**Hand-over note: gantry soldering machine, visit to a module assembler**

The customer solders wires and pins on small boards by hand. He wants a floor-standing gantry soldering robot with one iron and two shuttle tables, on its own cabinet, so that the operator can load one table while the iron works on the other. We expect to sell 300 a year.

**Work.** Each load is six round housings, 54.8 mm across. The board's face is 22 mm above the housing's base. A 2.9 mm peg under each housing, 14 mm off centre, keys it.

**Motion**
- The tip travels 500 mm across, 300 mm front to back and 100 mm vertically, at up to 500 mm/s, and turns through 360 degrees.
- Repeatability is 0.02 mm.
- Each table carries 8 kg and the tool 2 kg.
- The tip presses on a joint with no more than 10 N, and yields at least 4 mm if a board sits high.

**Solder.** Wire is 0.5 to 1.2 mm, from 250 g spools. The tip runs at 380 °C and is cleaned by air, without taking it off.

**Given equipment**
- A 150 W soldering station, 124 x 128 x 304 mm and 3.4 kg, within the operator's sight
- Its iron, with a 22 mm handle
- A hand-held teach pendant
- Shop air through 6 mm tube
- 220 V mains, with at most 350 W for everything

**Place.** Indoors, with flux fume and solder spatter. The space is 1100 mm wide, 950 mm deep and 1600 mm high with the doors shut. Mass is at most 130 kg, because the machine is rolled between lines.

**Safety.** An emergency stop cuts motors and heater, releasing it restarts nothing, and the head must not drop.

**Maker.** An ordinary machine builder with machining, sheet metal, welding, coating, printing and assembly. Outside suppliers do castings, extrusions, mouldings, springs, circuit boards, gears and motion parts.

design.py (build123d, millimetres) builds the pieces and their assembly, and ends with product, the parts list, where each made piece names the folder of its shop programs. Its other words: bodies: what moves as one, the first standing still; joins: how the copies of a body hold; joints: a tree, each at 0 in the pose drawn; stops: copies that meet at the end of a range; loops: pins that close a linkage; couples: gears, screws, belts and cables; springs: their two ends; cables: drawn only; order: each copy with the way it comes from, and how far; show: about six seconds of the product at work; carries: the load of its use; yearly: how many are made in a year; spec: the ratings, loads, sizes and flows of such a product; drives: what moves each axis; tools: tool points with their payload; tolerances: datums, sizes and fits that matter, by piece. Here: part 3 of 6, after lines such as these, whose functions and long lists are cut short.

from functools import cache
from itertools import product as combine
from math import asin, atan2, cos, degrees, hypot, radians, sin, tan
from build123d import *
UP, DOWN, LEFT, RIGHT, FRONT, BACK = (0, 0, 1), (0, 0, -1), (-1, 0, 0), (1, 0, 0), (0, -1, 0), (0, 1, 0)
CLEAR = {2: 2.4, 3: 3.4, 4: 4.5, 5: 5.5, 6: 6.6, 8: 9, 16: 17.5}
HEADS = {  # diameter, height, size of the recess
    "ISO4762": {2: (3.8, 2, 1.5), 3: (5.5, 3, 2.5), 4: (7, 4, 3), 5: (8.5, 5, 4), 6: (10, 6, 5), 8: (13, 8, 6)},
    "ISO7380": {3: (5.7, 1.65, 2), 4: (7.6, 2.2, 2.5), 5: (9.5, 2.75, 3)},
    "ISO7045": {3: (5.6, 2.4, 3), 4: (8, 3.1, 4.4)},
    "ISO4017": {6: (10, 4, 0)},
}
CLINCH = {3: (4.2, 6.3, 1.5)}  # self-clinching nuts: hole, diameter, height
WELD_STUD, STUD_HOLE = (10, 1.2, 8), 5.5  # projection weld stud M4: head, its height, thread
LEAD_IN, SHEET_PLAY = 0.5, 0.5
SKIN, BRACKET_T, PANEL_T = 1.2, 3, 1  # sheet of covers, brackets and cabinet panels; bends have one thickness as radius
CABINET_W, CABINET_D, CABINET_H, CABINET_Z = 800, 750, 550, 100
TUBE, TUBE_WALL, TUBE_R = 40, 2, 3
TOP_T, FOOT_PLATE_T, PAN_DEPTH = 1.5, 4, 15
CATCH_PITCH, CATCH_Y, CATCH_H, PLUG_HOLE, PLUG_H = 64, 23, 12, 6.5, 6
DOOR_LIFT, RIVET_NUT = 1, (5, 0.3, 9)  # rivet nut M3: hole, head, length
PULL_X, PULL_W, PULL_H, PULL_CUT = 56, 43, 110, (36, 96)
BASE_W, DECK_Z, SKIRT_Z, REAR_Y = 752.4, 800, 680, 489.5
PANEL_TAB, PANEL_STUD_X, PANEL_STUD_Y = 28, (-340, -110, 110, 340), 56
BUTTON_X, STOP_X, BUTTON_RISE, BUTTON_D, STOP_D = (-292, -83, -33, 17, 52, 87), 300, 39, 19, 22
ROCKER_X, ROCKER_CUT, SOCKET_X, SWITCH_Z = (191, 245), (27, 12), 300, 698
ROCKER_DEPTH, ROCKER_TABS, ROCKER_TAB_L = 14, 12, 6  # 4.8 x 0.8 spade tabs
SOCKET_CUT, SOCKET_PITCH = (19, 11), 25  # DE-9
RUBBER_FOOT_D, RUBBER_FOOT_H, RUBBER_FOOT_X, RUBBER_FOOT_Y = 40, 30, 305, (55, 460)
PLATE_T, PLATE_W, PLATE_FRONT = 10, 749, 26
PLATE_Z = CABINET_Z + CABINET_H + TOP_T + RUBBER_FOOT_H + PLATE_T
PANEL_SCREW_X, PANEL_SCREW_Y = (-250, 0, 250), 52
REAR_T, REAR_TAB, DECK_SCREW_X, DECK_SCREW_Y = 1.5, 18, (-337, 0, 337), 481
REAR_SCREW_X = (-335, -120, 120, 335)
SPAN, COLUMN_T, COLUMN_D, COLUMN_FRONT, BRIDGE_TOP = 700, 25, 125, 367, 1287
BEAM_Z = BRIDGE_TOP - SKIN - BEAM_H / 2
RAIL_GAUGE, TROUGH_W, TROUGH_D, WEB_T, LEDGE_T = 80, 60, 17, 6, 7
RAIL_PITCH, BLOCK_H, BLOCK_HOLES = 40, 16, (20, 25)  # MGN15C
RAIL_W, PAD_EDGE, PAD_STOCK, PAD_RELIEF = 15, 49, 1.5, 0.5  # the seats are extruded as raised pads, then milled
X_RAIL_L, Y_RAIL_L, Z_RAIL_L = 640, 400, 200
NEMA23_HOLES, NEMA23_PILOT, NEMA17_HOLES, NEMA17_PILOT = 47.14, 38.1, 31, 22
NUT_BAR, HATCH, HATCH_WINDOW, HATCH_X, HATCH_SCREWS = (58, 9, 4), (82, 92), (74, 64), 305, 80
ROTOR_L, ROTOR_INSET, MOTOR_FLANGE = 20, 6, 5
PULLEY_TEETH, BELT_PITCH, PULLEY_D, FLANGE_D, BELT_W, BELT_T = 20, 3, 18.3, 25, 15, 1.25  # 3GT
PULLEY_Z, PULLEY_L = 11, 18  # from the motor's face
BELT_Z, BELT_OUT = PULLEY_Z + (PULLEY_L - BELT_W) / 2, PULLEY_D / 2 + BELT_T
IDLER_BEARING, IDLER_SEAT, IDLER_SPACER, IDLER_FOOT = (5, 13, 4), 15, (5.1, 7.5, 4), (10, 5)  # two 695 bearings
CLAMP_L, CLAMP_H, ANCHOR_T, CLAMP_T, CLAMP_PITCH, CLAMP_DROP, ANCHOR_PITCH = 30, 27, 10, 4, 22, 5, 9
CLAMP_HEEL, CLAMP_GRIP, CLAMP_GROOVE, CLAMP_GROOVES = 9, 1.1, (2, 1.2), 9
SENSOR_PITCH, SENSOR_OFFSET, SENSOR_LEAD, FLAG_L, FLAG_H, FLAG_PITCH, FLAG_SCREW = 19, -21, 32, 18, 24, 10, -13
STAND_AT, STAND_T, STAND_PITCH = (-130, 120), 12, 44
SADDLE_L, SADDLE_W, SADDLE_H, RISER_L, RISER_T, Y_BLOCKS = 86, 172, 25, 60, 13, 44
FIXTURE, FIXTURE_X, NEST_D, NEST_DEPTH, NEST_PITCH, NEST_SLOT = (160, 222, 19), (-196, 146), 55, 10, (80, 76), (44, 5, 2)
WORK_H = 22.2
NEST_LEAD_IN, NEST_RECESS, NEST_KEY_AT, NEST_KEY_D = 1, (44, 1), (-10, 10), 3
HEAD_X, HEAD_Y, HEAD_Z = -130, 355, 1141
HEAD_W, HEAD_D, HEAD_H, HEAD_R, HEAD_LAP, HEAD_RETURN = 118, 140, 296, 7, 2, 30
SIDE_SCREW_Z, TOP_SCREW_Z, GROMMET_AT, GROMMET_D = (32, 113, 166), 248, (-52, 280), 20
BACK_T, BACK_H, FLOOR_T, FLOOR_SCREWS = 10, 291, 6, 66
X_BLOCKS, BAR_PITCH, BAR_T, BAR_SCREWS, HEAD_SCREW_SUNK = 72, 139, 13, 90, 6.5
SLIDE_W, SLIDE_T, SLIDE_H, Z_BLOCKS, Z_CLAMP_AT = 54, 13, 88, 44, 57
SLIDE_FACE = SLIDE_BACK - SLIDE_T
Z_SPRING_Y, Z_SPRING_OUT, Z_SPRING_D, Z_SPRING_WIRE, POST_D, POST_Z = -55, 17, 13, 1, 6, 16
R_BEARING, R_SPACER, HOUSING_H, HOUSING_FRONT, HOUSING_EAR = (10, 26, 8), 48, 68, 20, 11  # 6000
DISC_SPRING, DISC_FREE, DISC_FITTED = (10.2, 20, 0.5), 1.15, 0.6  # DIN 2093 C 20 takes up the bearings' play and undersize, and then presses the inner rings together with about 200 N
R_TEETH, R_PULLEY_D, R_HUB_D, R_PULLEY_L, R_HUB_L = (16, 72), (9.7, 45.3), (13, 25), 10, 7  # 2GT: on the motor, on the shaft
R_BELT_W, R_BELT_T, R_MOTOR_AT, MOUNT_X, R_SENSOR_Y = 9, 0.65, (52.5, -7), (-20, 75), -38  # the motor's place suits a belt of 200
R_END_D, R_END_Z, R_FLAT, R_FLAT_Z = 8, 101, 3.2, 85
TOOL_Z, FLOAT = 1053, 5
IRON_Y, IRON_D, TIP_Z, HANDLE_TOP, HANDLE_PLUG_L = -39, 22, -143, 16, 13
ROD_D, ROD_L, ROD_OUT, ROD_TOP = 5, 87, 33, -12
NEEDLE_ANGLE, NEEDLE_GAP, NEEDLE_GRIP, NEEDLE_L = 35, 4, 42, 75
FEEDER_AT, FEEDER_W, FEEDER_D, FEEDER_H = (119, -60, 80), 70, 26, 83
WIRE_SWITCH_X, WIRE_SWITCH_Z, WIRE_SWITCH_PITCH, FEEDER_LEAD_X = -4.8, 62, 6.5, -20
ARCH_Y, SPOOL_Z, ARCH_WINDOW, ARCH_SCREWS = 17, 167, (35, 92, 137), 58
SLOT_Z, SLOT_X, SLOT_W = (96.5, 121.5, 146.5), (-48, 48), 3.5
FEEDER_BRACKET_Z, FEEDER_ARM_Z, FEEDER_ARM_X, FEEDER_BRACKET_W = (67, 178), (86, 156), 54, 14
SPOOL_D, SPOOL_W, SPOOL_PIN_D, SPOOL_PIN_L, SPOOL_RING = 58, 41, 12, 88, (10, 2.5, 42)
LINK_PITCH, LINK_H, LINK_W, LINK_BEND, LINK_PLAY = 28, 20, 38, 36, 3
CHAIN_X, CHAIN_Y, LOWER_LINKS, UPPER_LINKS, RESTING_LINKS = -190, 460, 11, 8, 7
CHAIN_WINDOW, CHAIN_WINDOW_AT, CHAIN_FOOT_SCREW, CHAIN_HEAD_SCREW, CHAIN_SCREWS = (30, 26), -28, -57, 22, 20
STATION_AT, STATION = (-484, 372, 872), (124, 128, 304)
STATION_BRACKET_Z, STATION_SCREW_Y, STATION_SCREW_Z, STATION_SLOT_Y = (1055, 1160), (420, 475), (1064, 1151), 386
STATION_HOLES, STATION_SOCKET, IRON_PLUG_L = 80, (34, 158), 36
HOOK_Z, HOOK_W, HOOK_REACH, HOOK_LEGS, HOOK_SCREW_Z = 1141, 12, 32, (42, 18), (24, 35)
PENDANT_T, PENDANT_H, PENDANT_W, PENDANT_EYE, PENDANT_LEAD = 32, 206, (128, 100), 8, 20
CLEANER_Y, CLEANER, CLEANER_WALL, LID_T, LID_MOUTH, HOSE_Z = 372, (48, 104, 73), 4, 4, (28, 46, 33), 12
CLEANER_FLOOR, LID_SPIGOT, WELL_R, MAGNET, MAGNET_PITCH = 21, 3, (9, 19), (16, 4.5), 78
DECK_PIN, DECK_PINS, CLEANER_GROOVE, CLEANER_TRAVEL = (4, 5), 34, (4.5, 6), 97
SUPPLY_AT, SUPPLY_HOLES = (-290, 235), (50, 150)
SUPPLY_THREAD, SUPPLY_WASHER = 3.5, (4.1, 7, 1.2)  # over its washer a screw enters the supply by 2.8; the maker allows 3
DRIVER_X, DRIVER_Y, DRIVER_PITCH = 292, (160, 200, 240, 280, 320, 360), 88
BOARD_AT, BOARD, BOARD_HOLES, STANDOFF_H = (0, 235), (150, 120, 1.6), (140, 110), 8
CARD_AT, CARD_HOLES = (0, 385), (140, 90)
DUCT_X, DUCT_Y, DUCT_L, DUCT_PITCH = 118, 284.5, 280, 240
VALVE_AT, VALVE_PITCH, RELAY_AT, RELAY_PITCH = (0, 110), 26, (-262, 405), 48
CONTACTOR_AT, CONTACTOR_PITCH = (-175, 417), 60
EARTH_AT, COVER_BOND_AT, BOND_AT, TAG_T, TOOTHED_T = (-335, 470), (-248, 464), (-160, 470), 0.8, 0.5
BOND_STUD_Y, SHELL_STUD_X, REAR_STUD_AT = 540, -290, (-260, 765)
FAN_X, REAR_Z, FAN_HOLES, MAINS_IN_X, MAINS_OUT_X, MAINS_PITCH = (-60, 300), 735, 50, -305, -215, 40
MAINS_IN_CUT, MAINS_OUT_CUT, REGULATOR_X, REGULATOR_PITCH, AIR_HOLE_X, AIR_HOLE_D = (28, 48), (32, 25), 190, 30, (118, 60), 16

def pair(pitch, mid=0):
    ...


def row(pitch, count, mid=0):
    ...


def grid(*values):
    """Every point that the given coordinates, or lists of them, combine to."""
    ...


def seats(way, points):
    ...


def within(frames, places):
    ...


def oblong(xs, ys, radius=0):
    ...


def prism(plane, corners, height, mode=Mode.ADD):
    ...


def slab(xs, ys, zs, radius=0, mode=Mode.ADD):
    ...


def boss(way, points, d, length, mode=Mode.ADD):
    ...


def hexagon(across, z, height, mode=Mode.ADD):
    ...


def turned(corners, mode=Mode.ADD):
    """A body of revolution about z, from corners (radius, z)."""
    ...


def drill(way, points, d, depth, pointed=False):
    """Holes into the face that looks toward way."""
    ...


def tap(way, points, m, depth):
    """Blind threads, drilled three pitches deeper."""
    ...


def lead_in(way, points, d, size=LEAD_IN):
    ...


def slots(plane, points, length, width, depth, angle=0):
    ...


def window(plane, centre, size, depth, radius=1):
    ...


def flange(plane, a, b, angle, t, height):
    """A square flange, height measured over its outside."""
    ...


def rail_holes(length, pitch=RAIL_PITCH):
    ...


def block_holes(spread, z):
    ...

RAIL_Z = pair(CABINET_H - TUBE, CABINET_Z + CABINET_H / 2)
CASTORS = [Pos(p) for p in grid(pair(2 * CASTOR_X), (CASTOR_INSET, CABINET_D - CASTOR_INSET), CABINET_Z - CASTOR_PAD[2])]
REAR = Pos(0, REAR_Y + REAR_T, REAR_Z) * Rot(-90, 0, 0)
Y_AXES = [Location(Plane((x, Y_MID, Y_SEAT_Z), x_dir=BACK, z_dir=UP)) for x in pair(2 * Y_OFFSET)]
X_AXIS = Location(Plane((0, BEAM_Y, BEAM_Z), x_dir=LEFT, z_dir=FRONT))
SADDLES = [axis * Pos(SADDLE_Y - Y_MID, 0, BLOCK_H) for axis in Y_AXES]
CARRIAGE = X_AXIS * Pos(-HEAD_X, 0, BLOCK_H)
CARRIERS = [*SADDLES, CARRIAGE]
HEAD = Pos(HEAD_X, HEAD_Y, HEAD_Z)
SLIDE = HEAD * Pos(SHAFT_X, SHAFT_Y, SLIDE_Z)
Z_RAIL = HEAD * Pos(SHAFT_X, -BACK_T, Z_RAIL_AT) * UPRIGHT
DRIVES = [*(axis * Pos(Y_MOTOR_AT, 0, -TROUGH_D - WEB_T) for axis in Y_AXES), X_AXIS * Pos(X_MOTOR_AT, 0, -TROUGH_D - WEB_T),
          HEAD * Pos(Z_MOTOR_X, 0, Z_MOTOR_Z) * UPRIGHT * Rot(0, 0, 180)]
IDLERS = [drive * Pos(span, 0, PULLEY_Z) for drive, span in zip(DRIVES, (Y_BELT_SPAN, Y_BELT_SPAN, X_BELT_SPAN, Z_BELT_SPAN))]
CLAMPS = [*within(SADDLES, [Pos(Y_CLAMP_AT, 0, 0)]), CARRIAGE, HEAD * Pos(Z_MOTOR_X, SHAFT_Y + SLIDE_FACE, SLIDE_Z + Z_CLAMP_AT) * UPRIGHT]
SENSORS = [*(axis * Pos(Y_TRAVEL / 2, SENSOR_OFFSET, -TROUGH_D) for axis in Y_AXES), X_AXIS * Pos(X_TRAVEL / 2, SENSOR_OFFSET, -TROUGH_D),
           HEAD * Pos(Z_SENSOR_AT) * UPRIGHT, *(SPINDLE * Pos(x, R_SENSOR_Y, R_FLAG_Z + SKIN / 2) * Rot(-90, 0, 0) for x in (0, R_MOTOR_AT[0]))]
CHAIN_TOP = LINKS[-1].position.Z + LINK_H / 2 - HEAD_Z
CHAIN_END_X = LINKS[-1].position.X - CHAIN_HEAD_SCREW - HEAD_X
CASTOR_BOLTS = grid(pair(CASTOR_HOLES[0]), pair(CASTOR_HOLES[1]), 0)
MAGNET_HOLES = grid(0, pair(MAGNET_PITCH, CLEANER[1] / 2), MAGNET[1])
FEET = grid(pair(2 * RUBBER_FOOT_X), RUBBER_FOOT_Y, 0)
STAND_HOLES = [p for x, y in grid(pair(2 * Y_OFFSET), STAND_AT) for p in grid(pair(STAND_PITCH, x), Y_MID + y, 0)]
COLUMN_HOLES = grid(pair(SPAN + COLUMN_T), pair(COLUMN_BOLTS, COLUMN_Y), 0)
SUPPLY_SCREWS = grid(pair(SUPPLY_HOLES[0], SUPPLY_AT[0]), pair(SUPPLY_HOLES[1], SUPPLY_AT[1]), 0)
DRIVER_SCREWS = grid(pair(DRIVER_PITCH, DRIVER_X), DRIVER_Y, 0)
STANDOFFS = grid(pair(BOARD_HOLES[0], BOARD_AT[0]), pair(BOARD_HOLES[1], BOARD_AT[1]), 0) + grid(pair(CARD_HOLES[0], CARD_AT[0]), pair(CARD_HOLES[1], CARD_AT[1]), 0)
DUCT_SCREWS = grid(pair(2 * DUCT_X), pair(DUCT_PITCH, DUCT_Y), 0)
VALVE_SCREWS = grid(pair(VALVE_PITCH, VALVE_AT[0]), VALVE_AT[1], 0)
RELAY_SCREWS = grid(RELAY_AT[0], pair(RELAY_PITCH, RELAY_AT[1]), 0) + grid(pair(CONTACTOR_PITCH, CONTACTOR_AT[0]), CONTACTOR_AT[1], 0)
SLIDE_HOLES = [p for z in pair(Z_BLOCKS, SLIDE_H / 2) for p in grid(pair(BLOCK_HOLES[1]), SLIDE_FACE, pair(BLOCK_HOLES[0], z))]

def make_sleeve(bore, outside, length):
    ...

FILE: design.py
def make_spool_pin():
    r, (groove_d, groove_w, groove_at) = SPOOL_PIN_D / 2, SPOOL_RING  # groove for an O-ring that fingers roll on and off
    with BuildPart() as pin:
        turned([(0, 0), (r - LEAD_IN, 0), (r, LEAD_IN), (r, groove_at), (groove_d / 2, groove_at), (groove_d / 2, groove_at + groove_w), (r, groove_at + groove_w),
                (r, SPOOL_PIN_L - LEAD_IN), (r - LEAD_IN, SPOOL_PIN_L), (0, SPOOL_PIN_L)])
        tap(DOWN, [(0, 0, 0)], 5, 10)
        tap(UP, [(0, 0, SPOOL_PIN_L)], 5, 10)
    return pin.part


def make_feeder_bracket():
    """Screwed to the head's right side; it shares the feeder's origin."""
    side, (z0, z1), (low, high) = HEAD_W / 2 + SKIN - FEEDER_AT[0], FEEDER_BRACKET_Z, FEEDER_ARM_Z
    face, edge, step = Plane.XZ.offset(-ARCH_Y - 2 * BRACKET_T), side + 2 * BRACKET_T, side + FEEDER_BRACKET_W
    screw_y = -BACK_T / 2 - FEEDER_AT[1]
    with BuildPart() as bracket:
        prism(face, [(edge, z0), (step, z0, 2), (step, low, 2), (FEEDER_ARM_X, low, 4), (FEEDER_ARM_X, high, 4), (step, high, 2), (step, z1, 2), (edge, z1)], BRACKET_T)
        flange(face, (edge, z0), (edge, z1), -90, BRACKET_T, HEAD_LAP - FEEDER_AT[1] - ARCH_Y - BRACKET_T)
        slots(face, grid(sum(SLOT_X) / 2, SLOT_Z), SLOT_X[1] - SLOT_X[0], SLOT_W, BRACKET_T)
        drill(LEFT, [(side, screw_y, SIDE_SCREW_Z[-1] - FEEDER_AT[2])], CLEAR[3], BRACKET_T)
        drill(LEFT, [(side, screw_y, TOP_SCREW_Z - FEEDER_AT[2])], CLEAR[4], BRACKET_T)
    return bracket.part


# ---------------------------------------------------------------- brackets, cleaner and board

def make_station_bracket():
    """The origin is the front edge of the leg that lies on the column cover, at its foot."""
    face, low = Plane.YZ.offset(-BRACKET_T), STATION_BRACKET_Z[0]
    height, back = STATION_BRACKET_Z[1] - low, STATION_AT[1] + STATION[1] - COLUMN_FRONT
    rows, mid = [z - low for z in STATION_SCREW_Z], STATION_AT[0] + BASE_W / 2
    with BuildPart() as bracket:
        prism(face, [(0, 0, 4), (back - BRACKET_T, 0), (back - BRACKET_T, height), (0, height, 4)], BRACKET_T)
        flange(face, (back - BRACKET_T, height), (back - BRACKET_T, 0), -90, BRACKET_T, STATION_HOLES / 2 + 12 - mid)
        slots(face, grid(STATION_SLOT_Y - COLUMN_FRONT, rows), 22, CLEAR[4], BRACKET_T)
        drill(RIGHT, grid(0, [y - COLUMN_FRONT for y in STATION_SCREW_Y], rows), CLEAR[5], BRACKET_T)
        drill(FRONT, grid(pair(STATION_HOLES, mid), back, rows), CLEAR[4], BRACKET_T)
    return bracket.part


def make_pendant_hook():
    (y0, y1), x0, x1 = pair(HOOK_W), 2 * BRACKET_T, HOOK_REACH - 2 * BRACKET_T
    with BuildPart() as hook:
        slab((x0, x1), (y0, y1), (0, BRACKET_T))
        flange(Plane.XY, (x0, y0), (x0, y1), 90, BRACKET_T, HOOK_LEGS[0])
        flange(Plane.XY, (x1, y1), (x1, y0), 90, BRACKET_T, HOOK_LEGS[1])
        drill(LEFT, grid(0, 0, HOOK_SCREW_Z), CLEAR[4], BRACKET_T)
    return hook.part


def cleaner_well(rim):
    """Rounder at the rear than at the front, so that the lid goes on one way only."""
    (x0, x1), (front, rear) = pair(CLEANER[0] - 2 * rim), WELL_R
    return [(x0, rim, front), (x1, rim, front), (x1, CLEANER[1] - rim, rear), (x0, CLEANER[1] - rim, rear)]


def make_cleaner_box():
    """Catches what the air blows off the tip; the air runs through its floor to the hose.

    It is parked under the beam. For work it slides forward until the ends of its two grooves meet the deck's pins, and half a turn of R
    brings the tip over its mouth. A magnet at each end holds it there, and it lifts off to be emptied.
    """
    (width, length, height), (groove_w, groove_h) = CLEANER, CLEANER_GROOVE
    with BuildPart() as box:
        slab(pair(width), (0, length), (0, height), 2)
        prism(Plane.XY.offset(CLEANER_FLOOR), cleaner_well(CLEANER_WALL), height, Mode.SUBTRACT)
        drill(FRONT, [(0, 0, HOSE_Z)], 9, length)
        for way, y in ((FRONT, 0), (BACK, length)):
            drill(way, [(0, y, HOSE_Z)], 10, 12)  # M10 x 1
        boss(DOWN, MAGNET_HOLES, MAGNET[0] + 0.2, MAGNET[1], Mode.SUBTRACT)
        slots(Plane.XY, grid(pair(DECK_PINS), length / 2), CLEANER_TRAVEL + DECK_PIN[0], groove_w, groove_h, 90)
    return box.part


def make_cleaner_lid():
    (width, length, _), (mouth_w, mouth_l, mouth_y), rim = CLEANER, LID_MOUTH, CLEANER_WALL + 0.2
    with BuildPart() as lid:
        slab(pair(width), (0, length), (0, LID_T), 2)
        prism(Plane.XY, cleaner_well(rim), -LID_SPIGOT)
        slots(Plane.XY.offset(-LID_SPIGOT), [(0, mouth_y)], mouth_l, mouth_w, LID_T + LID_SPIGOT, 90)
    return lid.part


def make_interface_board():
    with BuildPart() as board:
        with BuildSketch():
            Rectangle(*BOARD[:2])
            with GridLocations(*BOARD_HOLES, 2, 2):
                Circle(1.6, mode=Mode.SUBTRACT)
        extrude(amount=BOARD[2])
    return board.part


# ---------------------------------------------------------------- standard parts

@cache
def make_screw(standard, m, length):
    with BuildPart() as screw:
        boss(DOWN, [(0, 0, 0)], m, length)
        if standard == "ISO4026":
            hexagon(m / 2, -m / 2, m / 2, Mode.SUBTRACT)
        else:
            d, height, recess = HEADS[standard][m]
            if standard == "ISO4017":
                hexagon(d, 0, height)
            else:
                crown = 0.1 if standard == "ISO4762" else 0.8 if standard == "ISO7380" else 0.55
                turned([(0, 0), (d / 2, 0), (d / 2, height, crown * height), (0, height)])
            if standard == "ISO7045":
                for size in ((recess, m / 5), (m / 5, recess)):
                    slab(pair(size[0]), pair(size[1]), (height / 2, height), mode=Mode.SUBTRACT)
            elif recess:
                hexagon(recess, height / 2, height, Mode.SUBTRACT)
    return screw.part


@cache
def make_nut(m, across, height):
    with BuildPart() as nut:
        hexagon(across, 0, height)
        drill(DOWN, [(0, 0, 0)], m, height)
    return nut.part


@cache
def make_lock_nut():
    with BuildPart() as nut:
        hexagon(5.5, 0, 2.4)
        turned([(0, 2.4), (2.6, 2.4), (2.6, 4, 0.6), (0, 4)])
        drill(DOWN, [(0, 0, 0)], 3, 4)
    return nut.part


def make_flange_nut():
    with BuildPart() as nut:
        hexagon(7, 0, 4.5)
        turned([(0, 0), (5, 0), (5, 0.8), (3, 1.6), (0, 1.6)])
        drill(DOWN, [(0, 0, 0)], 4, 4.5)
    return nut.part


def make_clinch_nut(m):
    hole, d, height = CLINCH[m]
    with BuildPart() as nut:
        turned([(m / 2, -0.9), (hole / 2, -0.9), (hole / 2, 0), (d / 2, 0), (d / 2, height), (m / 2, height)])
    return nut.part


def make_rivet_nut():
    """As set, with its bulge behind the tube's wall."""
    hole, head, length = RIVET_NUT
    with BuildPart() as nut:
        boss(UP, [(0, 0, 0)], hole + 1, head)
        boss(DOWN, [(0, 0, 0)], hole, length)
        boss(DOWN, [(0, 0, -TUBE_WALL)], hole + 1.6, 1)
        drill(UP, [(0, 0, head)], 3, head + length)
    return nut.part


def make_weld_stud():
    head_d, head_h, length = WELD_STUD
    with BuildPart() as stud:
        boss(DOWN, [(0, 0, 0)], head_d, head_h)
        boss(UP, [(0, 0, 0)], 4, length)
    return stud.part


def make_plain_pin(d, length):
    with BuildPart() as pin:
        boss(UP, [(0, 0, 0)], d, length)
    return pin.part


def make_o_ring(bore, cord):
    with BuildPart() as ring:
        Torus((bore + cord) / 2, cord / 2)
    return ring.part


def make_disc_spring():
    """Drawn at its free height, into the spacer and the pulley that squeeze it."""
    bore, outside, t = DISC_SPRING
    with BuildPart() as spring:
        turned([(bore / 2, 0), (outside / 2, DISC_FREE - t), (outside / 2, DISC_FREE), (bore / 2, t)])
    return spring.part


def make_cable_tie():
    """Drawn tight round two leads."""
    with BuildPart() as tie:
        with BuildSketch():
            SlotOverall(11, 6)
            with Locations((0, 4.5)):
                Rectangle(4.5, 5)
            SlotOverall(9, 4, mode=Mode.SUBTRACT)
        extrude(amount=2.5)
    return tie.part


def make_gland():
    with BuildPart() as gland:
        turned([(0, -8), (8, -8), (8, 5.5), (10, 5.5), (10, 17), (7, 22), (0, 22)])
        hexagon(20, 0, 3.5)
        drill(UP, [(0, 0, 22)], 4.6, 30)
    return gland.part


@cache
def make_dowel(d, length):
    with BuildPart() as dowel:
        boss(UP, [(0, 0, 0)], d, length)
        chamfer(dowel.edges().filter_by(GeomType.CIRCLE), d / 10)
    return dowel.part


def make_shoulder_screw(d, length, m, stud, head_d, head_h):
    with BuildPart() as screw:
        turned([(0, -stud), (m / 2, -stud), (m / 2, 0), (d / 2, 0), (d / 2, length), (head_d / 2, length), (head_d / 2, length + head_h, 0.4), (0, length + head_h)])
        hexagon(m * 0.75, length + head_h / 2, head_h, Mode.SUBTRACT)
    return screw.part


def make_inner_ring(bore, outside, width):
    return make_sleeve(bore, bore + 0.32 * (outside - bore), width)


def make_outer_ring(bore, outside, width):
    return make_sleeve(bore + 0.32 * (outside - bore) + 0.1, outside, width)


def make_stud_mount(d, length, m, stud, tapped=0):
    """A rubber foot or bumper with a threaded stud; a foot has a tapped steel insert in its other end."""
    with BuildPart() as mount:
        turned([(0, -stud), (m / 2, -stud), (m / 2, 0), (d / 2, 0), (0.45 * d, length, d / 10), (0, length)])
        if tapped:
            drill(UP, [(0, 0, length)], m, tapped)
    return mount.part


def make_standoff(length):
    with BuildPart() as standoff:
        hexagon(5, 0, length)
        boss(DOWN, [(0, 0, 0)], 3, 6)
        drill(UP, [(0, 0, length)], 3, length - 1.5)
    return standoff.part


def make_spring_post():
    with BuildPart() as post:
        boss(UP, [(0, 0, 0)], POST_D, Z_SPRING_OUT + 7)
        boss(DOWN, [(0, 0, 0)], 4, 7)
        drill(BACK, [(0, POST_D / 2, Z_SPRING_OUT)], 2.5, POST_D)
    return post.part


def make_grommet(sheet, d):
    r = d / 2
    with BuildPart() as grommet:
        turned([(0.66 * r, -sheet - 2), (r, -sheet - 2), (1.1 * r, -sheet), (r, -sheet), (r, 0), (r + 2, 0), (r + 2, 2, 1), (0.66 * r, 2)])
    return grommet.part


def make_fitting(m, stud, tube):
    """A straight push-in fitting."""
    with BuildPart() as fitting:
        hexagon(m + 4, 0, 6)
        boss(UP, [(0, 0, 6)], tube + 5.5, 10)
        boss(DOWN, [(0, 0, 0)], m, stud)
        drill(UP, [(0, 0, 16)], tube + 0.1, 8)
        drill(UP, [(0, 0, 16)], 4.1, 16 + stud)
    return fitting.part


# ---------------------------------------------------------------- bought drive parts

def rail_section(width, height, play=0):
    half, groove = width / 2 + play, height / 8
    right = [(half, 0), (half, 0.7 * height - groove), (half - groove, 0.7 * height), (half, 0.7 * height + groove), (half, height + play)]
    return right + [(-y, z) for y, z in reversed(right)]


def make_rail(length, width=RAIL_W, height=10, pitch=RAIL_PITCH, sunk=4.5):
    with BuildPart() as rail:
        prism(Plane.YZ.offset(-length / 2), rail_section(width, height), length)
        drill(UP, grid(rail_holes(length, pitch), 0, height), 3.5, height)
        drill(UP, grid(rail_holes(length, pitch), 0, height), 6, sunk)
    return rail.part


def make_block(length=42, width=32, low=4, top=BLOCK_H, holes=BLOCK_HOLES, deep=4, rail=(RAIL_W, 10)):
    with BuildPart() as block:
        slab(pair(length * 0.65), pair(width), (low, top))
        slab(pair(length), pair(width - 1), (low, top - 0.5), 1)
        prism(Plane.YZ.offset(-length / 2), rail_section(*rail, 0.03), length, Mode.SUBTRACT)
        drill(UP, grid(pair(holes[0]), pair(holes[1]), top), 3, deep)
    return block.part


def motor_body(size, length, pilot, pilot_h, holes, m, shaft):
    """A stepper's case with its face on z = 0 and its keyed socket toward +x."""
    cap = 9
    for low, high, corner in ((-cap, 0, 3), (cap - length, -cap, 7), (-length, cap - length, 3)):
        slab(pair(size), pair(size), (low, high), corner)
    boss(UP, [(0, 0, 0)], pilot, pilot_h)
    slab((size / 2, size / 2 + 6), pair(16), (1 - length, cap - length))
    drill(UP, grid(pair(holes), pair(holes), 0), m, cap - 1)
    drill(UP, [(0, 0, pilot_h)], shaft + 0.1, length - cap)
    drill(UP, [(0, 0, 0.5 - ROTOR_INSET)], 4 * shaft + 0.4, ROTOR_L + 1)


def nema23_body(length):
    """Its flange has plain 5 mm holes; the corners behind it are open for the nuts."""
    motor_body(56.4, length, NEMA23_PILOT, 1.6, NEMA23_HOLES, 5, 8)
    for x, y in grid(pair(NEMA23_HOLES + 10), pair(NEMA23_HOLES + 10)):
        slab(pair(20, x), pair(20, y), (-length, -MOTOR_FLANGE), 4, Mode.SUBTRACT)


def make_motor():
    with BuildPart() as motor:
        nema23_body(56)
    return motor.part


def make_brake_motor():
    with BuildPart() as motor:
        nema23_body(45)
        boss(DOWN, [(0, 0, -45)], 52, 32)
        slab((20, 32), pair(9), (-62, -54))
    return motor.part

def make_small_motor():
    with BuildPart() as motor:
        motor_body(42.3, 48, NEMA17_PILOT, 2, NEMA17_HOLES, 3, 5)
    return motor.part


def make_rotor(d, length):
    with BuildPart() as rotor:
        boss(DOWN, [(0, 0, length)], d, length + ROTOR_L + 2 * ROTOR_INSET)
        boss(DOWN, [(0, 0, -ROTOR_INSET)], 4 * d, ROTOR_L)
        slab((d / 2 - 0.5, d), pair(d), (3, length), mode=Mode.SUBTRACT)
    return rotor.part


def toothed_wheel(z):
    with BuildSketch(Plane.XY.offset(z)) as face:
        Circle(PULLEY_D / 2)
        with PolarLocations(PULLEY_D / 2 - 0.25, PULLEY_TEETH):
            Circle(0.9, mode=Mode.SUBTRACT)
    extrude(face.sketch, PULLEY_L)
    boss(UP, grid(0, 0, (z, z + PULLEY_L - 1)), FLANGE_D, 1)


def make_idler():
    with BuildPart() as idler:
        toothed_wheel(0)
        drill(DOWN, [(0, 0, 0)], IDLER_BEARING[1] - 2, PULLEY_L)
        drill(DOWN, [(0, 0, 0)], IDLER_BEARING[1] - 0.014, IDLER_SEAT)  # N7
        lead_in(DOWN, [(0, 0, 0)], IDLER_BEARING[1] - 0.1)
    return idler.part


def make_pulley():
    top = PULLEY_Z + PULLEY_L
    with BuildPart() as pulley:
        toothed_wheel(PULLEY_Z)
        boss(DOWN, [(0, 0, PULLEY_Z)], 18, 8)
        drill(UP, [(0, 0, top)], 8, top)
        drill(RIGHT, [(9, 0, PULLEY_Z - 4)], 4, 9)
    return pulley.part


def make_belt(span):
    """The belt's corded back; its teeth are left off"""
    with BuildPart() as belt:
        with BuildSketch(Plane.XY.offset(BELT_Z)):
            with Locations((span / 2, 0)):
                SlotCenterToCenter(span, 2 * BELT_OUT)
                SlotCenterToCenter(span, PULLEY_D, mode=Mode.SUBTRACT)
        extrude(amount=BELT_W)
    return belt.part


def r_pulley_body(k, bore, way, m):
    """Teeth, and a hub above them with its set screw toward way."""
    with BuildSketch() as face:
        Circle(R_PULLEY_D[k] / 2)
        with PolarLocations(R_PULLEY_D[k] / 2 - 0.2, R_TEETH[k]):
            Circle(0.55, mode=Mode.SUBTRACT)
    extrude(face.sketch, R_PULLEY_L)
    boss(UP, [(0, 0, R_PULLEY_L)], R_HUB_D[k] - 0.02, R_HUB_L)
    drill(DOWN, [(0, 0, -1)], bore, R_PULLEY_L + R_HUB_L + 1)
    boss(way, [(0, 0, R_PULLEY_L + R_HUB_L / 2)], m, R_HUB_D[k] / 2, Mode.SUBTRACT)


def make_r_pinion():
    with BuildPart() as pulley:
        boss(DOWN, [(0, 0, 0)], R_HUB_D[0], 1)
        r_pulley_body(0, 5, RIGHT, 3)
    return pulley.part


def make_r_pulley():
    with BuildPart() as pulley:
        r_pulley_body(1, R_END_D, BACK, 4)
    return pulley.part


def make_r_belt():
    """The origin is on the tool shaft; the belt's teeth are left off"""
    motor = Vector(R_MOTOR_AT)
    wrap = 90 - degrees(asin((R_PULLEY_D[1] - R_PULLEY_D[0]) / 2 / motor.length))
    right, left = (motor.normalized().rotate(Axis.Z, angle) for angle in (-wrap, wrap))
    with BuildPart() as belt:
        for out, mode in ((R_BELT_T, Mode.ADD), (0, Mode.SUBTRACT)):
            small, large = (d / 2 + out for d in R_PULLEY_D)
            with BuildSketch(Plane.XY.offset((R_PULLEY_L - R_BELT_W) / 2)):
                with BuildLine():
                    Line(right * large, motor + right * small)
                    ThreePointArc(motor + right * small, motor + motor.normalized() * small, motor + left * small)
                    Line(motor + left * small, left * large)
                    ThreePointArc(left * large, motor.normalized() * -large, right * large)
                make_face()
            extrude(amount=R_BELT_W, mode=mode)
    return belt.part


def chain_cheeks(x, outer, toward_x):
    """Half of a link's side plates about the pin at x: outer ones with holes, or inner ones with pins."""
    half, r = LINK_W / 2, LINK_H / 2 - 0.2
    near, far = (half - 1.9, half) if outer else (half - 4, half - 2)
    for way in (FRONT, BACK):
        boss(way, [(x, way[1] * near, 0)], 2 * r, far - near)
        slab((x, x + toward_x * (r + 1)), (way[1] * near, way[1] * far), (-r, r))
        boss(way, [(x, way[1] * (half - 2), 0)], 6.1 if outer else 6, 2, Mode.SUBTRACT if outer else Mode.ADD)


def make_chain_link():
    middle = pair(LINK_PITCH - LINK_H, LINK_PITCH / 2)
    with BuildPart() as link:
        slab(middle, pair(LINK_W), pair(LINK_H))
        slab((2, LINK_PITCH - 2), pair(LINK_W - 8.4), (-LINK_H / 2, 2.5 - LINK_H / 2))
        slab(middle, pair(LINK_W - 8), pair(LINK_H - 5), mode=Mode.SUBTRACT)
        chain_cheeks(0, True, 1)
        chain_cheeks(LINK_PITCH, False, -1)
    return link.part


def make_chain_foot():
    """The fixed end: a hood over the beam's cable window."""
    low, high, toe = -LINK_H / 2, LINK_H / 2, CHAIN_FOOT_SCREW + 5
    with BuildPart() as foot:
        prism(Plane.XZ.offset(-LINK_W / 2), [(toe - 10, low), (low, low), (low, high), (toe + 8, high, 14), (toe, low + 2.5), (toe - 10, low + 2.5)], LINK_W)
        prism(Plane.XZ.offset(4 - LINK_W / 2), [(toe + 3, low), (low, low), (low, high - 2), (toe + 10, high - 2, 12)], LINK_W - 8, Mode.SUBTRACT)
        chain_cheeks(0, False, -1)
        drill(DOWN, grid(CHAIN_FOOT_SCREW, pair(CHAIN_SCREWS), low), CLEAR[3], 2.5)
    return foot.part


def make_chain_head():
    box = (LINK_H / 2, CHAIN_HEAD_SCREW + 6)
    with BuildPart() as end:
        slab(box, pair(LINK_W), pair(LINK_H))
        slab(box, pair(LINK_W - 8), pair(LINK_H - 5), mode=Mode.SUBTRACT)
        slab(pair(12, CHAIN_HEAD_SCREW), pair(LINK_W - 8), (0, LINK_H), mode=Mode.SUBTRACT)
        chain_cheeks(0, True, 1)
        drill(DOWN, grid(CHAIN_HEAD_SCREW, pair(CHAIN_SCREWS), -LINK_H / 2), CLEAR[3], 2.5)
    return end.part


# ---------------------------------------------------------------- bought cabinet fittings

def make_foot_pad():
    with BuildPart() as pad:
        turned([(0, 0), (40, 0, 2), (40, 12, 3), (17, 27), (0, 27)])
    return pad.part


def make_foot_stem():
    with BuildPart() as stem:
        boss(UP, [(0, 0, 27)], 33, 2)
        hexagon(19, 29, 10)
        boss(UP, [(0, 0, 39)], 16, 96)
    return stem.part


def make_castor():
    with BuildPart() as castor:
        slab(pair(90), pair(62), (-2.5, 0), 6)
        drill(UP, CASTOR_BOLTS, CLEAR[6], 2.5)
        turned([(0, -2.5), (26, -2.5), (29, -9, 3), (29, -17), (0, -17)])
        for y in (-15.5, 13):
            prism(Plane.XZ.offset(y), [(-29, -16), (42, -86, 17), (59, -28, 6), (44, -16)], 2.5)
        prism(Plane.XZ.offset(-15.5), [(20, -14), (20, -17), (78, -17), (104, -28), (105, -25.5), (79, -14)], 31)  # brake pedal
        boss(BACK, [(36, -19, -57.5)], 8, 38)
        boss(BACK, grid(36, (-20, 15.5), -57.5), 13, 4.5)
    return castor.part


def make_castor_wheel():
    with BuildPart() as wheel:
        turned([(4, -13), (8, -13), (8, -12), (25, -12, 5), (25, 12, 5), (8, 12), (8, 13), (4, 13)])
    return wheel.part


def make_door_pull():
    (cut_w, cut_h), depth = PULL_CUT, 14
    with BuildPart() as pull:
        slab(pair(PULL_W), pair(PULL_H), (0, 2), 2)
        for y in pair(PULL_H - 11):
            prism(Plane.XZ.offset(y - 5.5), [(-PULL_W / 2, 1), (PULL_W / 2, 1), (PULL_W / 2, 2.5), (0, 6, 60), (-PULL_W / 2, 2.5)], 11)
        slab(pair(cut_w - 0.2), pair(cut_h - 0.2), (-depth, 0), 1.5)
        prism(Plane.YZ.offset(-6), [(-cut_h / 2 - 0.5, -SKIN), (1 - cut_h / 2, -8), (cut_h / 2 - 1, -8), (cut_h / 2 + 0.5, -SKIN)], 12)  # barbs
        slab((-8, cut_w / 2 - 1.5), pair(cut_h - 10), (1.5 - depth, 6), 1, Mode.SUBTRACT)
        slab(pair(cut_w - 3), pair(cut_h - 4), (1.5 - depth, 0), 1, Mode.SUBTRACT)
    return pull.part


def make_hinge_plug():
    r = PLUG_HOLE / 2
    with BuildPart() as plug:
        turned([(0, -1.2), (r + 2, -1.2, 0.8), (r + 2, 0), (r, 0), (r, TUBE_WALL), (r + 0.35, TUBE_WALL), (r - 0.5, PLUG_H), (0, PLUG_H)])
        slab(pair(1.6), pair(2 * PLUG_HOLE), (0, PLUG_H), mode=Mode.SUBTRACT)
    return plug.part


def make_door_catch():
    with BuildPart() as catch:
        slab(pair(CATCH_PITCH + 14), pair(2 * (CATCH_Y - PAN_DEPTH)), (-CATCH_H, 0), 1)
        drill(UP, grid(pair(CATCH_PITCH), 0, 0), CLEAR[3], CATCH_H)
    return catch.part


# ---------------------------------------------------------------- bought electrics and air parts

def make_sensor():
    with BuildPart() as sensor:
        slab(pair(26), pair(13.4), (0, 4), 2)
        slab(pair(6.4), pair(13.4), (4, 15))
        slab(pair(6.4), pair(5), (6, 15), mode=Mode.SUBTRACT)
        drill(DOWN, grid(pair(SENSOR_PITCH), 0, 0), CLEAR[3], 4)
    return sensor.part


def make_wire_switch():
    with BuildPart() as switch:
        slab((-2, 4.5), pair(12.8), (0, 5.8))
        slab((4, 7.3), (5, 6), (1, 5))
        slab((7, 7.4), (-7, 6), (1, 14))
        drill(DOWN, grid(0, pair(WIRE_SWITCH_PITCH), 0), 2.2, 5.8)
    return switch.part


def make_button():
    r = BUTTON_D / 2
    with BuildPart() as button:
        turned([(0, -30), (r - 2, -30), (r - 2, -18), (r, -18), (r, 0), (11, 0), (11, 0.8), (9, 2), (7.5, 2), (7.5, 0.8), (6.3, 0.8), (6.3, 2.2, 0.5), (0, 2.2)])
    return button.part


def make_stop_switch():
    r = STOP_D / 2
    with BuildPart() as switch:
        turned([(0, -36), (r - 1, -36), (r - 1, -14), (r, -14), (r, 0), (15, 0), (15, 9, 1), (0, 9)])
    return switch.part


def make_stop_mushroom():
    with BuildPart() as mushroom:
        turned([(0, 9), (11, 9), (11, 12), (20, 12, 1), (20, 21, 3), (10, 23), (9.5, 22), (0, 22)])
    return mushroom.part


def make_rocker():
    width, height = ROCKER_CUT
    with BuildPart() as rocker:
        slab(pair(width + 3), pair(height + 4), (0, 1.5), 1)
        prism(Plane.XZ.offset(-5.5), [(-12, 1.5), (12, 1.5), (12, 5), (0, 3), (-12, 2.5)], 11)
        slab(pair(width - 0.2), pair(height - 0.2), (-ROCKER_DEPTH, 0), 1)
        for x in pair(ROCKER_TABS):
            slab(pair(0.8, x), pair(4.8), (-ROCKER_DEPTH - ROCKER_TAB_L, -ROCKER_DEPTH))
        prism(Plane.XZ.offset(-3), [(-width / 2 - 0.5, -SKIN), (1 - width / 2, -8), (width / 2 - 1, -8), (width / 2 + 0.5, -SKIN)], 6)  # barbs
    return rocker.part


def d_shell(wall=0):
    return [(x, y, 2 + wall) for x, y in ((-7 - wall, -4 - wall), (7 + wall, -4 - wall), (8.4 + wall, 4 + wall), (-8.4 - wall, 4 + wall))]


def make_pendant_socket():
    with BuildPart() as socket:
        slab(pair(31), pair(12.5), (-SKIN - 5, -SKIN), 1)
        prism(Plane.XY.offset(-SKIN - 12), d_shell(), 19)
        drill(UP, grid(pair(SOCKET_PITCH), 0, -SKIN), 3, 5)
    return socket.part


def make_pendant_plug():
    with BuildPart() as plug:
        prism(Plane.XZ.offset(-7.5), [(-16.5, 0), (16.5, 0), (16.5, 14, 2), (9, 17, 2), (8, 36, 3), (-8, 36, 3), (-9, 17, 2), (-16.5, 14, 2)], 15)
        prism(Plane.XY, d_shell(0.5), -5.5)
        prism(Plane.XY, d_shell(0.05), -5.5, Mode.SUBTRACT)
        turned([(0, 36), (5.5, 36), (4, 52), (0, 52)])
        boss(UP, grid(pair(SOCKET_PITCH), 0, 14), 6, 24)
        boss(DOWN, grid(pair(SOCKET_PITCH), 0, 0), 3, 2.5)
    return plug.part


def make_supply():
    with BuildPart() as supply:
        slab(pair(115), pair(215), (0, 30), 1)
        slab(pair(100), (92, 108), (18, 30), mode=Mode.SUBTRACT)
        for x in row(9.5, 10):  # terminal barriers
            slab(pair(1, x), (92, 107), (18, 24))
        slots(Plane.XY.offset(29), grid(row(8, 11), (-60, 40)), 50, 3, 1, 90)
        drill(DOWN, grid(pair(SUPPLY_HOLES[0]), pair(SUPPLY_HOLES[1]), 0), 4, SUPPLY_THREAD)
    return supply.part


def make_driver():
    """Stands on edge, with its two plugs on top."""
    with BuildPart() as driver:
        slab(pair(DRIVER_PITCH + 8), pair(33), (0, 3))
        slab(pair(DRIVER_PITCH - 10), pair(33), (3, 57))
        for z in row(8, 6, 30):
            slab(pair(DRIVER_PITCH), (9, 17), pair(4, z), mode=Mode.SUBTRACT)
        for x in pair(38):
            slab(pair(32, x), (-12, 0), (57, 66))
        drill(DOWN, grid(pair(DRIVER_PITCH), 0, 0), CLEAR[3], 3)
    return driver.part


def make_motion_card():
    with BuildPart() as card:
        slab(pair(CARD_HOLES[0] + 10), pair(CARD_HOLES[1] + 10), (0, 1.6), 2)
        for x, y, width, length, height in ((8, -41, 58, 9, 9), (50, 20, 9, 20, 9), (0, 0, 22, 22, 1.6), (-35, 5, 16, 16, 1.6), (-30, 41, 13, 16, 11)):
            slab(pair(width, x), pair(length, y), (1.6, 1.6 + height))
        drill(DOWN, grid(pair(CARD_HOLES[0]), pair(CARD_HOLES[1]), 0), 3.2, 1.6)
    return card.part


def make_duct():
    with BuildPart() as duct:
        slab(pair(25), pair(DUCT_L), (0, 30))
        slab(pair(22), pair(DUCT_L), (2, 30), mode=Mode.SUBTRACT)
        with Locations(*grid(0, row(16.5, 16), 20)):
            Box(25, 7, 20, mode=Mode.SUBTRACT)
        drill(DOWN, grid(0, pair(DUCT_PITCH), 0), CLEAR[4], 2)
    return duct.part


def make_heater_relay():
    with BuildPart() as relay:
        slab(pair(44), pair(58), (0, 23), 2)
        for y in pair(RELAY_PITCH + 2):
            slab(pair(12), pair(13, y), (3, 23), mode=Mode.SUBTRACT)
        boss(UP, grid(pair(28), pair(44), 23), 8, 2)
        drill(DOWN, grid(0, pair(RELAY_PITCH), 0), CLEAR[4], 3)
    return relay.part


def make_heater_contactor():
    with BuildPart() as contactor:
        slab(pair(CONTACTOR_PITCH + 10), pair(20), (0, 3), 2)
        slab(pair(CONTACTOR_PITCH - 10), pair(34), (0, 30), 1)
        boss(UP, grid(pair(28), pair(20), 30), 8, 2)
        drill(DOWN, grid(pair(CONTACTOR_PITCH), 0, 0), CLEAR[4], 3)
    return contactor.part


def make_mains_socket(cut, depth):
    with BuildPart() as socket:
        slab(pair(MAINS_PITCH + 9), pair(cut[1] + 5), (0, 3), 4)
        slab(pair(cut[0] - 0.4), pair(cut[1] - 0.4), (-depth, 0), 2)
        slab(pair(24), pair(16, cut[1] / 2 - 12.5), (-12, 3), 3, Mode.SUBTRACT)
        drill(DOWN, grid(pair(MAINS_PITCH), 0, 0), CLEAR[3], 3)
    return socket.part


def make_earth_tag():
    with BuildPart() as tag:
        slab(pair(8), (-14, 4), (0, TAG_T), 3)
        drill(DOWN, [(0, 0, 0)], 4.3, TAG_T)
    return tag.part


def make_station_plug():
    with BuildPart() as plug:
        slab(pair(24), pair(16), (-12, 3), 3)
        slab(pair(30), pair(22), (3, 35), 4)
        turned([(0, 35), (7, 35), (4.5, 55), (0, 55)])
    return plug.part


def make_fan():
    with BuildPart() as fan:
        with BuildSketch():
            RectangleRounded(60, 60, 4)
            Circle(28, mode=Mode.SUBTRACT)
            Circle(13)
            with PolarLocations(20, 7):
                Rectangle(19, 6, rotation=20)
        extrude(amount=15)
        drill(DOWN, grid(pair(FAN_HOLES), pair(FAN_HOLES), 0), 4, 15)
    return fan.part


def make_air_valve():
    with BuildPart() as valve:
        slab(pair(36), pair(22), (0, 20), 1)
        slab((-52, -18), pair(22), (0, 28), 2)
        boss(RIGHT, [(18, 0, 10)], 11, 14)
        boss(BACK, [(0, 11, 10)], 11, 14)
        drill(DOWN, grid(pair(VALVE_PITCH), 0, 0), CLEAR[3], 20)
    return valve.part


def make_regulator():
    with BuildPart() as regulator:
        slab(pair(40), (0, 40), pair(30), 3)
        boss(UP, [(0, 20, 15)], 28, 34)
        boss(DOWN, [(0, 20, -15)], 30, 55)
        boss(RIGHT, [(-34, 20, 0)], 12, 68)
        boss(BACK, [(0, 40, 0)], 28, 12)
        drill(FRONT, grid(pair(REGULATOR_PITCH), 0, 0), 4, 9)
    return regulator.part


def make_hose_fitting():
    with BuildPart() as fitting:
        hexagon(14, 0, 8)
        boss(DOWN, [(0, 0, 0)], 10, 10)
        drill(UP, [(0, 0, 8)], 6, 18)
    return fitting.part


def make_air_hose():
    """Ball-jointed hose; it rises in a loop from its fitting and looks down into the cleaner."""
    pitch, place = 13.5, Pos(0, 0, 8)
    with BuildPart() as segment:
        turned([(3, -3), (5, -3), (8, 3, 4), (7, 8), (5, 11), (5, pitch + 1), (3, pitch + 1)])
    with BuildPart() as nozzle:
        turned([(3, -3), (5, -3), (8, 3, 4), (3, 20), (1.5, 20)])
    with BuildPart() as hose:
        for turn in (0, 10, 20, 22, 20, 18, 18, 20, 22, 20, 12, 6):
            place = place * Rot(-turn, 0, 0)
            add(place * segment.part)
            place = place * Pos(0, 0, pitch)
        add(place * Rot(-14, 0, 0) * nozzle.part)
        slab(pair(20), pair(20), (0, 8), mode=Mode.SUBTRACT)
    return hose.part


# ---------------------------------------------------------------- bought soldering parts

def make_iron_handle():
    r = IRON_D / 2 - 0.02
    with BuildPart() as handle:
        turned([(0, -50), (r, -50), (r, -FLOAT), (16.5, -FLOAT), (16.5, -2), (11.5, HANDLE_TOP, 1), (0, HANDLE_TOP)])
        boss(UP, [(0, 0, HANDLE_TOP)], 9, 5)  # M9 socket for the lead
    return handle.part


def make_handle_plug():
    """Lets the iron be changed without its lead; it is small enough to pass every hole on the lead's way."""
    with BuildPart() as plug:
        turned([(0, 0), (5.8, 0), (5.8, HANDLE_PLUG_L, 2), (0, HANDLE_PLUG_L)])
        hexagon(12, 1, 8)
        drill(DOWN, [(0, 0, 0)], 9, 5.5)
    return plug.part


def make_iron_barrel():
    with BuildPart() as barrel:
        turned([(0, -107), (8, -107), (9, -106), (9, -98), (7, -98), (7, -67), (9, -65), (9, -50), (0, -50)])
        hexagon(16, -98, 5)
    return barrel.part


def make_iron_tip():
    with BuildPart() as tip:
        turned([(0, TIP_Z), (0.8, TIP_Z), (2.2, TIP_Z + 9), (5, TIP_Z + 15), (5, -107), (0, -107)])
    return tip.part


def make_iron_plug():
    with BuildPart() as plug:
        turned([(8, 0), (9.5, 0), (9.5, 9), (7.5, 9), (7.5, 26), (5, 30), (5, IRON_PLUG_L), (0, IRON_PLUG_L), (0, 7), (8, 7)])
    return plug.part


def make_needle():
    with BuildPart() as needle:
        turned([(0.6, 0), (0.9, 0), (0.9, 16), (3, 19), (3, 28), (ROD_D / 2, 28), (ROD_D / 2, NEEDLE_L), (0.6, NEEDLE_L)])
    return needle.part


def make_spool():
    r, bore = SPOOL_D / 2, SPOOL_PIN_D / 2 + 0.15
    with BuildPart() as spool:
        turned([(18, 0), (r, 0), (r, 2.5), (20, 2.5), (20, SPOOL_W - 2.5), (r, SPOOL_W - 2.5), (r, SPOOL_W, 1), (18, SPOOL_W)])
        with BuildSketch():
            Circle(bore + 3.5)
            with PolarLocations(14, 3, 30):
                Rectangle(10, 1.5)
            Circle(bore, mode=Mode.SUBTRACT)
        extrude(amount=SPOOL_W)
        turned(oblong((bore + 1, 19), pair(2, SPOOL_W / 2)))
    return spool.part


def make_station_case():
    """The origin is the middle of the lower front edge."""
    width, depth, height = STATION
    with BuildPart() as case:
        prism(Plane.XZ, oblong(pair(width), (0, height), 3), -depth)
        window(Plane.XZ, (0, height / 2), (width - 4, height - 4), -2)
        slots(Plane.XY.offset(height - 1), grid(row(7, 11), depth / 2), 70, 2.5, 1, 90)
        boss(UP, grid(pair(76), pair(84, depth / 2), height), 5, 0.6)
        for way in (LEFT, RIGHT):
            x = way[0] * width / 2
            boss(way, [(x, 18, 8), (x, depth - 10, 8), (x, depth - 7, 95), (x, depth - 7, 200)], 6, 1.6)
            slots(Plane.YZ.offset(x - 1), grid(row(5, 14, depth / 2), 22), 20, 2.5, 2, 90)
        drill(BACK, grid(pair(STATION_HOLES), depth, [z - STATION_AT[2] for z in STATION_SCREW_Z]), 4, 8)
        boss(BACK, [(STATION_SOCKET[0], depth, STATION_SOCKET[1])], 16, 6)  # GX16 socket
    return case.part


def make_station_face():
    width, _, height = STATION
    with BuildPart() as face:
        prism(Plane.XZ, oblong(pair(width - 4), (2, height - 2), 1), -2)
        window(Plane.XZ, (0, 235), (65, 41), -2)
        boss(FRONT, grid(pair(width - 14), 0, (10, 192, height - 10)), 4.5, 0.8)
    return face.part


def make_station_display():
    with BuildPart() as display:
        prism(Plane.XZ.offset(-0.5), oblong(pair(65), pair(41, 235), 1), -1.5)
    return display.part


def make_station_key():
    with BuildPart() as key:
        turned([(0, 0), (6, 0), (6, 2.5, 1), (0, 2.5)])
    return key.part


def make_station_foot():
    with BuildPart() as foot:
        turned([(0, 0), (8, 0), (7, 8, 1.5), (0, 8)])
    return foot.part


def make_station_switch():
    with BuildPart() as switch:
        prism(Plane.YZ.offset(-9), [(-11, 0), (11, 0), (11, 7), (0, 4), (-11, 3)], 18)
    return switch.part


def pendant_outline():
    """The origin is the top edge's middle, on the back."""
    wide, narrow = (w / 2 for w in PENDANT_W)
    right = [(narrow, -PENDANT_H, 10), (narrow, -120, 40), (wide, -78, 40), (wide, 0, 14)]
    return right + [(-y, z, r) for y, z, r in reversed(right)]


def make_pendant_back():
    with BuildPart() as back:
        prism(Plane.YZ, pendant_outline(), PENDANT_T * 0.6)
        fillet(back.faces().sort_by(Axis.X)[0].edges(), 4)
        prism(Plane.YZ.offset(7), oblong(pair(30), (-10, 17), 6), 6)
        slab((0, PENDANT_T), pair(HOOK_W + 2), (-12, PENDANT_EYE), mode=Mode.SUBTRACT)
        with Locations((PENDANT_T * 0.3, -PENDANT_LEAD, -PENDANT_H)):
            Cone(4, 8, 34, align=(Align.CENTER, Align.CENTER, Align.MAX))
    return back.part


def make_pendant_front():
    face = Plane.YZ.offset(PENDANT_T)
    with BuildPart() as front:
        prism(face, pendant_outline(), -PENDANT_T * 0.4)
        fillet(front.faces().sort_by(Axis.X)[-1].edges(), 4)
        slab((0, PENDANT_T), pair(HOOK_W + 2), (-12, 0), mode=Mode.SUBTRACT)
        window(face, (0, -48), (92, 54), -1, 3)
        with BuildSketch(face):
            with Locations(*grid(row(16, 5), row(15, 7, -145))):
                RectangleRounded(12, 10, 2)
        extrude(amount=0.6)
    return front.part


def make_work_housing():
    r = NEST_D / 2 - 0.1
    with BuildPart() as housing:
        turned([(0, 0), (r - NEST_LEAD_IN, 0), (r, NEST_LEAD_IN), (r, 16, 1), (23, 16), (23, 21), (21, 21), (21, 3), (0, 3)])
        boss(UP, grid(0, pair(48), 16), 4.5, 9)
        boss(DOWN, [(*NEST_KEY_AT, 0)], NEST_KEY_D - 0.1, 4)
        chamfer(housing.edges().sort_by(Axis.Z)[0], 0.8)
    return housing.part


def make_work_board():
    with BuildPart() as board:
        slab(pair(54), pair(48), (21, WORK_H), 1)
        drill(DOWN, grid(0, pair(48), 21), 4.7, 2)
        drill(DOWN, grid(pair(44), pair(36), 21), 3.2, 2)
        for x, y, width, length in ((-10, 7, 9, 6), (8, 2, 6, 6), (-14, -5, 5, 3), (-3, -11, 3, 5), (12, -9, 5, 3), (6, 13, 4, 3), (17, 8, 3, 3)):
            slab(pair(width, x), pair(length, y), (WORK_H, WORK_H + 1.3))
    return board.part


# ---------------------------------------------------------------- screws: standard, thread, length, seats

def on_plate(points, height):
    return seats(UP, [(x, y, PLATE_Z + height) for x, y, _ in points])


def under_plate(points, drop=0):
    return seats(DOWN, [(x, y, PLATE_Z - PLATE_T - drop) for x, y, _ in points])


def on(frames, way, points, out=0):
    """Seats at the given points of each frame, moved out along way."""
    return within(frames if isinstance(frames, list) else [frames], [seat * Pos(0, 0, out) for seat in seats(way, points)])


def raised(places, height):
    return within(places, [Pos(0, 0, height)])


CAP_HEAD, BUTTON_HEAD, PAN_HEAD, HEX_HEAD, SET_SCREW = "ISO4762", "ISO7380", "ISO7045", "ISO4017", "ISO4026"
MOTOR_HOLES = grid(pair(NEMA23_HOLES), pair(NEMA23_HOLES), 0)
SOCKET_HOLES = grid(pair(MAINS_PITCH, MAINS_IN_X) + pair(MAINS_PITCH, MAINS_OUT_X), 0, 0)
ARCH_HOLES = grid(pair(ARCH_SCREWS), ARCH_Y, SLOT_Z[:2])
CATCH_SEATS = seats(DOWN, grid(pair(CATCH_PITCH), CATCH_Y, RAIL_Z[1] - TUBE / 2))
PANEL_STUDS = seats(DOWN, grid(PANEL_STUD_X, PANEL_STUD_Y, DECK_Z - SKIN - WELD_STUD[1]))
STATION_SEATS = seats(BACK, grid(pair(STATION_HOLES, STATION_AT[0]), STATION_AT[1] + STATION[1] + BRACKET_T, STATION_SCREW_Z))
CHAIN_SEATS = on(HEAD, UP, grid(CHAIN_END_X, pair(CHAIN_SCREWS, CHAIN_Y - HEAD_Y), CHAIN_TOP + BRACKET_T))
MOTOR_HATCH = Pos(HATCH_X, COLUMN_FRONT + COLUMN_D + 2 * SKIN, BEAM_Z) * Rot(-90, 0, 0)
HATCH_SEATS = on(MOTOR_HATCH, UP, grid(0, pair(HATCH_SCREWS), 0))
# Earth: three screws in the base plate (inlet, covers, cabinet), then the studs of cabinet, shell and rear panel
EARTH_SCREWS = [Pos(*EARTH_AT, PLATE_Z), Pos(*COVER_BOND_AT, PLATE_Z) * Rot(0, 0, -90), Pos(*BOND_AT, PLATE_Z - PLATE_T) * Rot(180, 0, 0)]
EARTH_STUDS = raised([Pos(BOND_AT[0], BOND_STUD_Y, CABINET_Z + CABINET_H + TOP_T), Pos(SHELL_STUD_X, COVER_BOND_AT[1], DECK_Z - SKIN) * Rot(180, 0, 90),
                      Pos(REAR_STUD_AT[0], REAR_Y, REAR_STUD_AT[1]) * Rot(90, 0, 0)], WELD_STUD[1])
EARTH_POINTS = EARTH_SCREWS + EARTH_STUDS
# Every screw on a motor, a guide or a moving body is set with medium thread locker, unless it has a lock nut
SCREWS = {
    "Castor bolt": (HEX_HEAD, 6, 10, on(CASTORS, DOWN, CASTOR_BOLTS, 2.5)),
    "Catch screw": (PAN_HEAD, 3, 20, raised(CATCH_SEATS, RIVET_NUT[1] + CATCH_H)),
    "Column bolt": (CAP_HEAD, 8, 25, under_plate(COLUMN_HOLES)),
    "Stand screw": (CAP_HEAD, 5, 20, under_plate(STAND_HOLES)),
    "Supply screw": (CAP_HEAD, 4, 14, under_plate(SUPPLY_SCREWS, SUPPLY_WASHER[2])),
    "Foot bolt": (CAP_HEAD, 8, 12, under_plate(FEET, RUBBER_FOOT_H + TOP_T + TUBE_WALL)),
    "Front panel screw": (BUTTON_HEAD, 4, 10, under_plate(grid(PANEL_SCREW_X, PANEL_SCREW_Y, 0), SKIN)),
    "Rear panel screw": (PAN_HEAD, 4, 10, seats(BACK, grid(REAR_SCREW_X, REAR_Y + REAR_T, PLATE_Z - PLATE_T / 2))),
    "Deck screw": (PAN_HEAD, 3, 6, seats(UP, grid(DECK_SCREW_X, DECK_SCREW_Y, DECK_Z))),
    "Driver screw": (CAP_HEAD, 3, 10, on_plate(DRIVER_SCREWS, 3)),
    "Board screw": (PAN_HEAD, 3, 6, on_plate(STANDOFFS, STANDOFF_H + BOARD[2])),
    "Duct screw": (PAN_HEAD, 4, 10, on_plate(DUCT_SCREWS, 2)),
    "Relay screw": (PAN_HEAD, 4, 10, on_plate(RELAY_SCREWS, 3)),
    "Earth screw": (PAN_HEAD, 4, 10, raised(EARTH_SCREWS, TAG_T + TOOTHED_T)),
    "Valve screw": (CAP_HEAD, 3, 25, on_plate(VALVE_SCREWS, 20)),
    "Fan screw": (PAN_HEAD, 4, 10, on([REAR * Pos(x, 0, 0) for x in FAN_X], UP, grid(pair(FAN_HOLES), pair(FAN_HOLES), 0))),
    "Socket screw": (PAN_HEAD, 3, 10, on(REAR, UP, SOCKET_HOLES, 3)),
    "Regulator screw": (PAN_HEAD, 4, 8, on(REAR, DOWN, grid(pair(REGULATOR_PITCH, REGULATOR_X), 0, -REAR_T))),
    "Idler screw": (CAP_HEAD, 5, 30, raised(IDLERS, IDLER_SEAT + IDLER_SPACER[2])),
    "Pulley screw": (SET_SCREW, 4, 5, on(DRIVES, RIGHT, [(8.5, 0, PULLEY_Z - 4)])),
    "Motor screw": (CAP_HEAD, 4, 16, on(DRIVES[:2], UP, MOTOR_HOLES, WEB_T)),
    "X motor screw": (CAP_HEAD, 4, 16, on(DRIVES[2], DOWN, MOTOR_HOLES, MOTOR_FLANGE)),
    "Z motor screw": (CAP_HEAD, 4, 20, on(DRIVES[3], UP, MOTOR_HOLES, BACK_T)),
    "Clamp screw": (CAP_HEAD, 3, 12, on(CLAMPS, FRONT, grid(pair(CLAMP_PITCH), BELT_OUT - CLAMP_GRIP - CLAMP_T, -CLAMP_DROP))),
    "Anchor screw": (CAP_HEAD, 3, 10, on(CLAMPS[:3], UP, grid(pair(ANCHOR_PITCH), BELT_OUT + ANCHOR_T / 2, 4.5))),
    "Z anchor screw": (CAP_HEAD, 3, 16, on(CLAMPS[3], UP, grid(pair(ANCHOR_PITCH), BELT_OUT + ANCHOR_T / 2, HOUSING_EAR))),
    "Sensor screw": (CAP_HEAD, 3, 10, on(SENSORS, UP, grid(pair(SENSOR_PITCH), 0, 4))),
    "Flag screw": (CAP_HEAD, 3, 6, on(CARRIERS, DOWN, grid(pair(FLAG_PITCH), FLAG_SCREW, -SKIN))
                   + on(SLIDE, LEFT, grid(-SLIDE_W / 2, SLIDE_FACE + SLIDE_T / 2, pair(FLAG_PITCH, Z_CLAMP_AT)), SKIN)),
    "Y rail screw": (CAP_HEAD, 3, 12, on(Y_AXES, UP, grid(rail_holes(Y_RAIL_L), pair(RAIL_GAUGE), 5.5))),
    "X rail screw": (CAP_HEAD, 3, 12, on(X_AXIS, UP, grid(rail_holes(X_RAIL_L), pair(RAIL_GAUGE), 5.5))),
    "Z rail screw": (CAP_HEAD, 3, 12, on(Z_RAIL, UP, grid(rail_holes(Z_RAIL_L), 0, 5.5))),
    "Saddle screw": (CAP_HEAD, 3, 8, on(SADDLES, UP, block_holes(Y_BLOCKS, 4.5))),
    "Carriage screw": (CAP_HEAD, 3, 8, on(CARRIAGE, UP, block_holes(X_BLOCKS, 4.5))),
    "Slide screw": (CAP_HEAD, 3, 8, on(SLIDE, FRONT, SLIDE_HOLES, 4.5 - SLIDE_T)),
    "Channel screw": (CAP_HEAD, 5, 16, on(Y_AXES, UP, grid(STAND_AT, pair(STAND_PITCH), -TROUGH_D))),
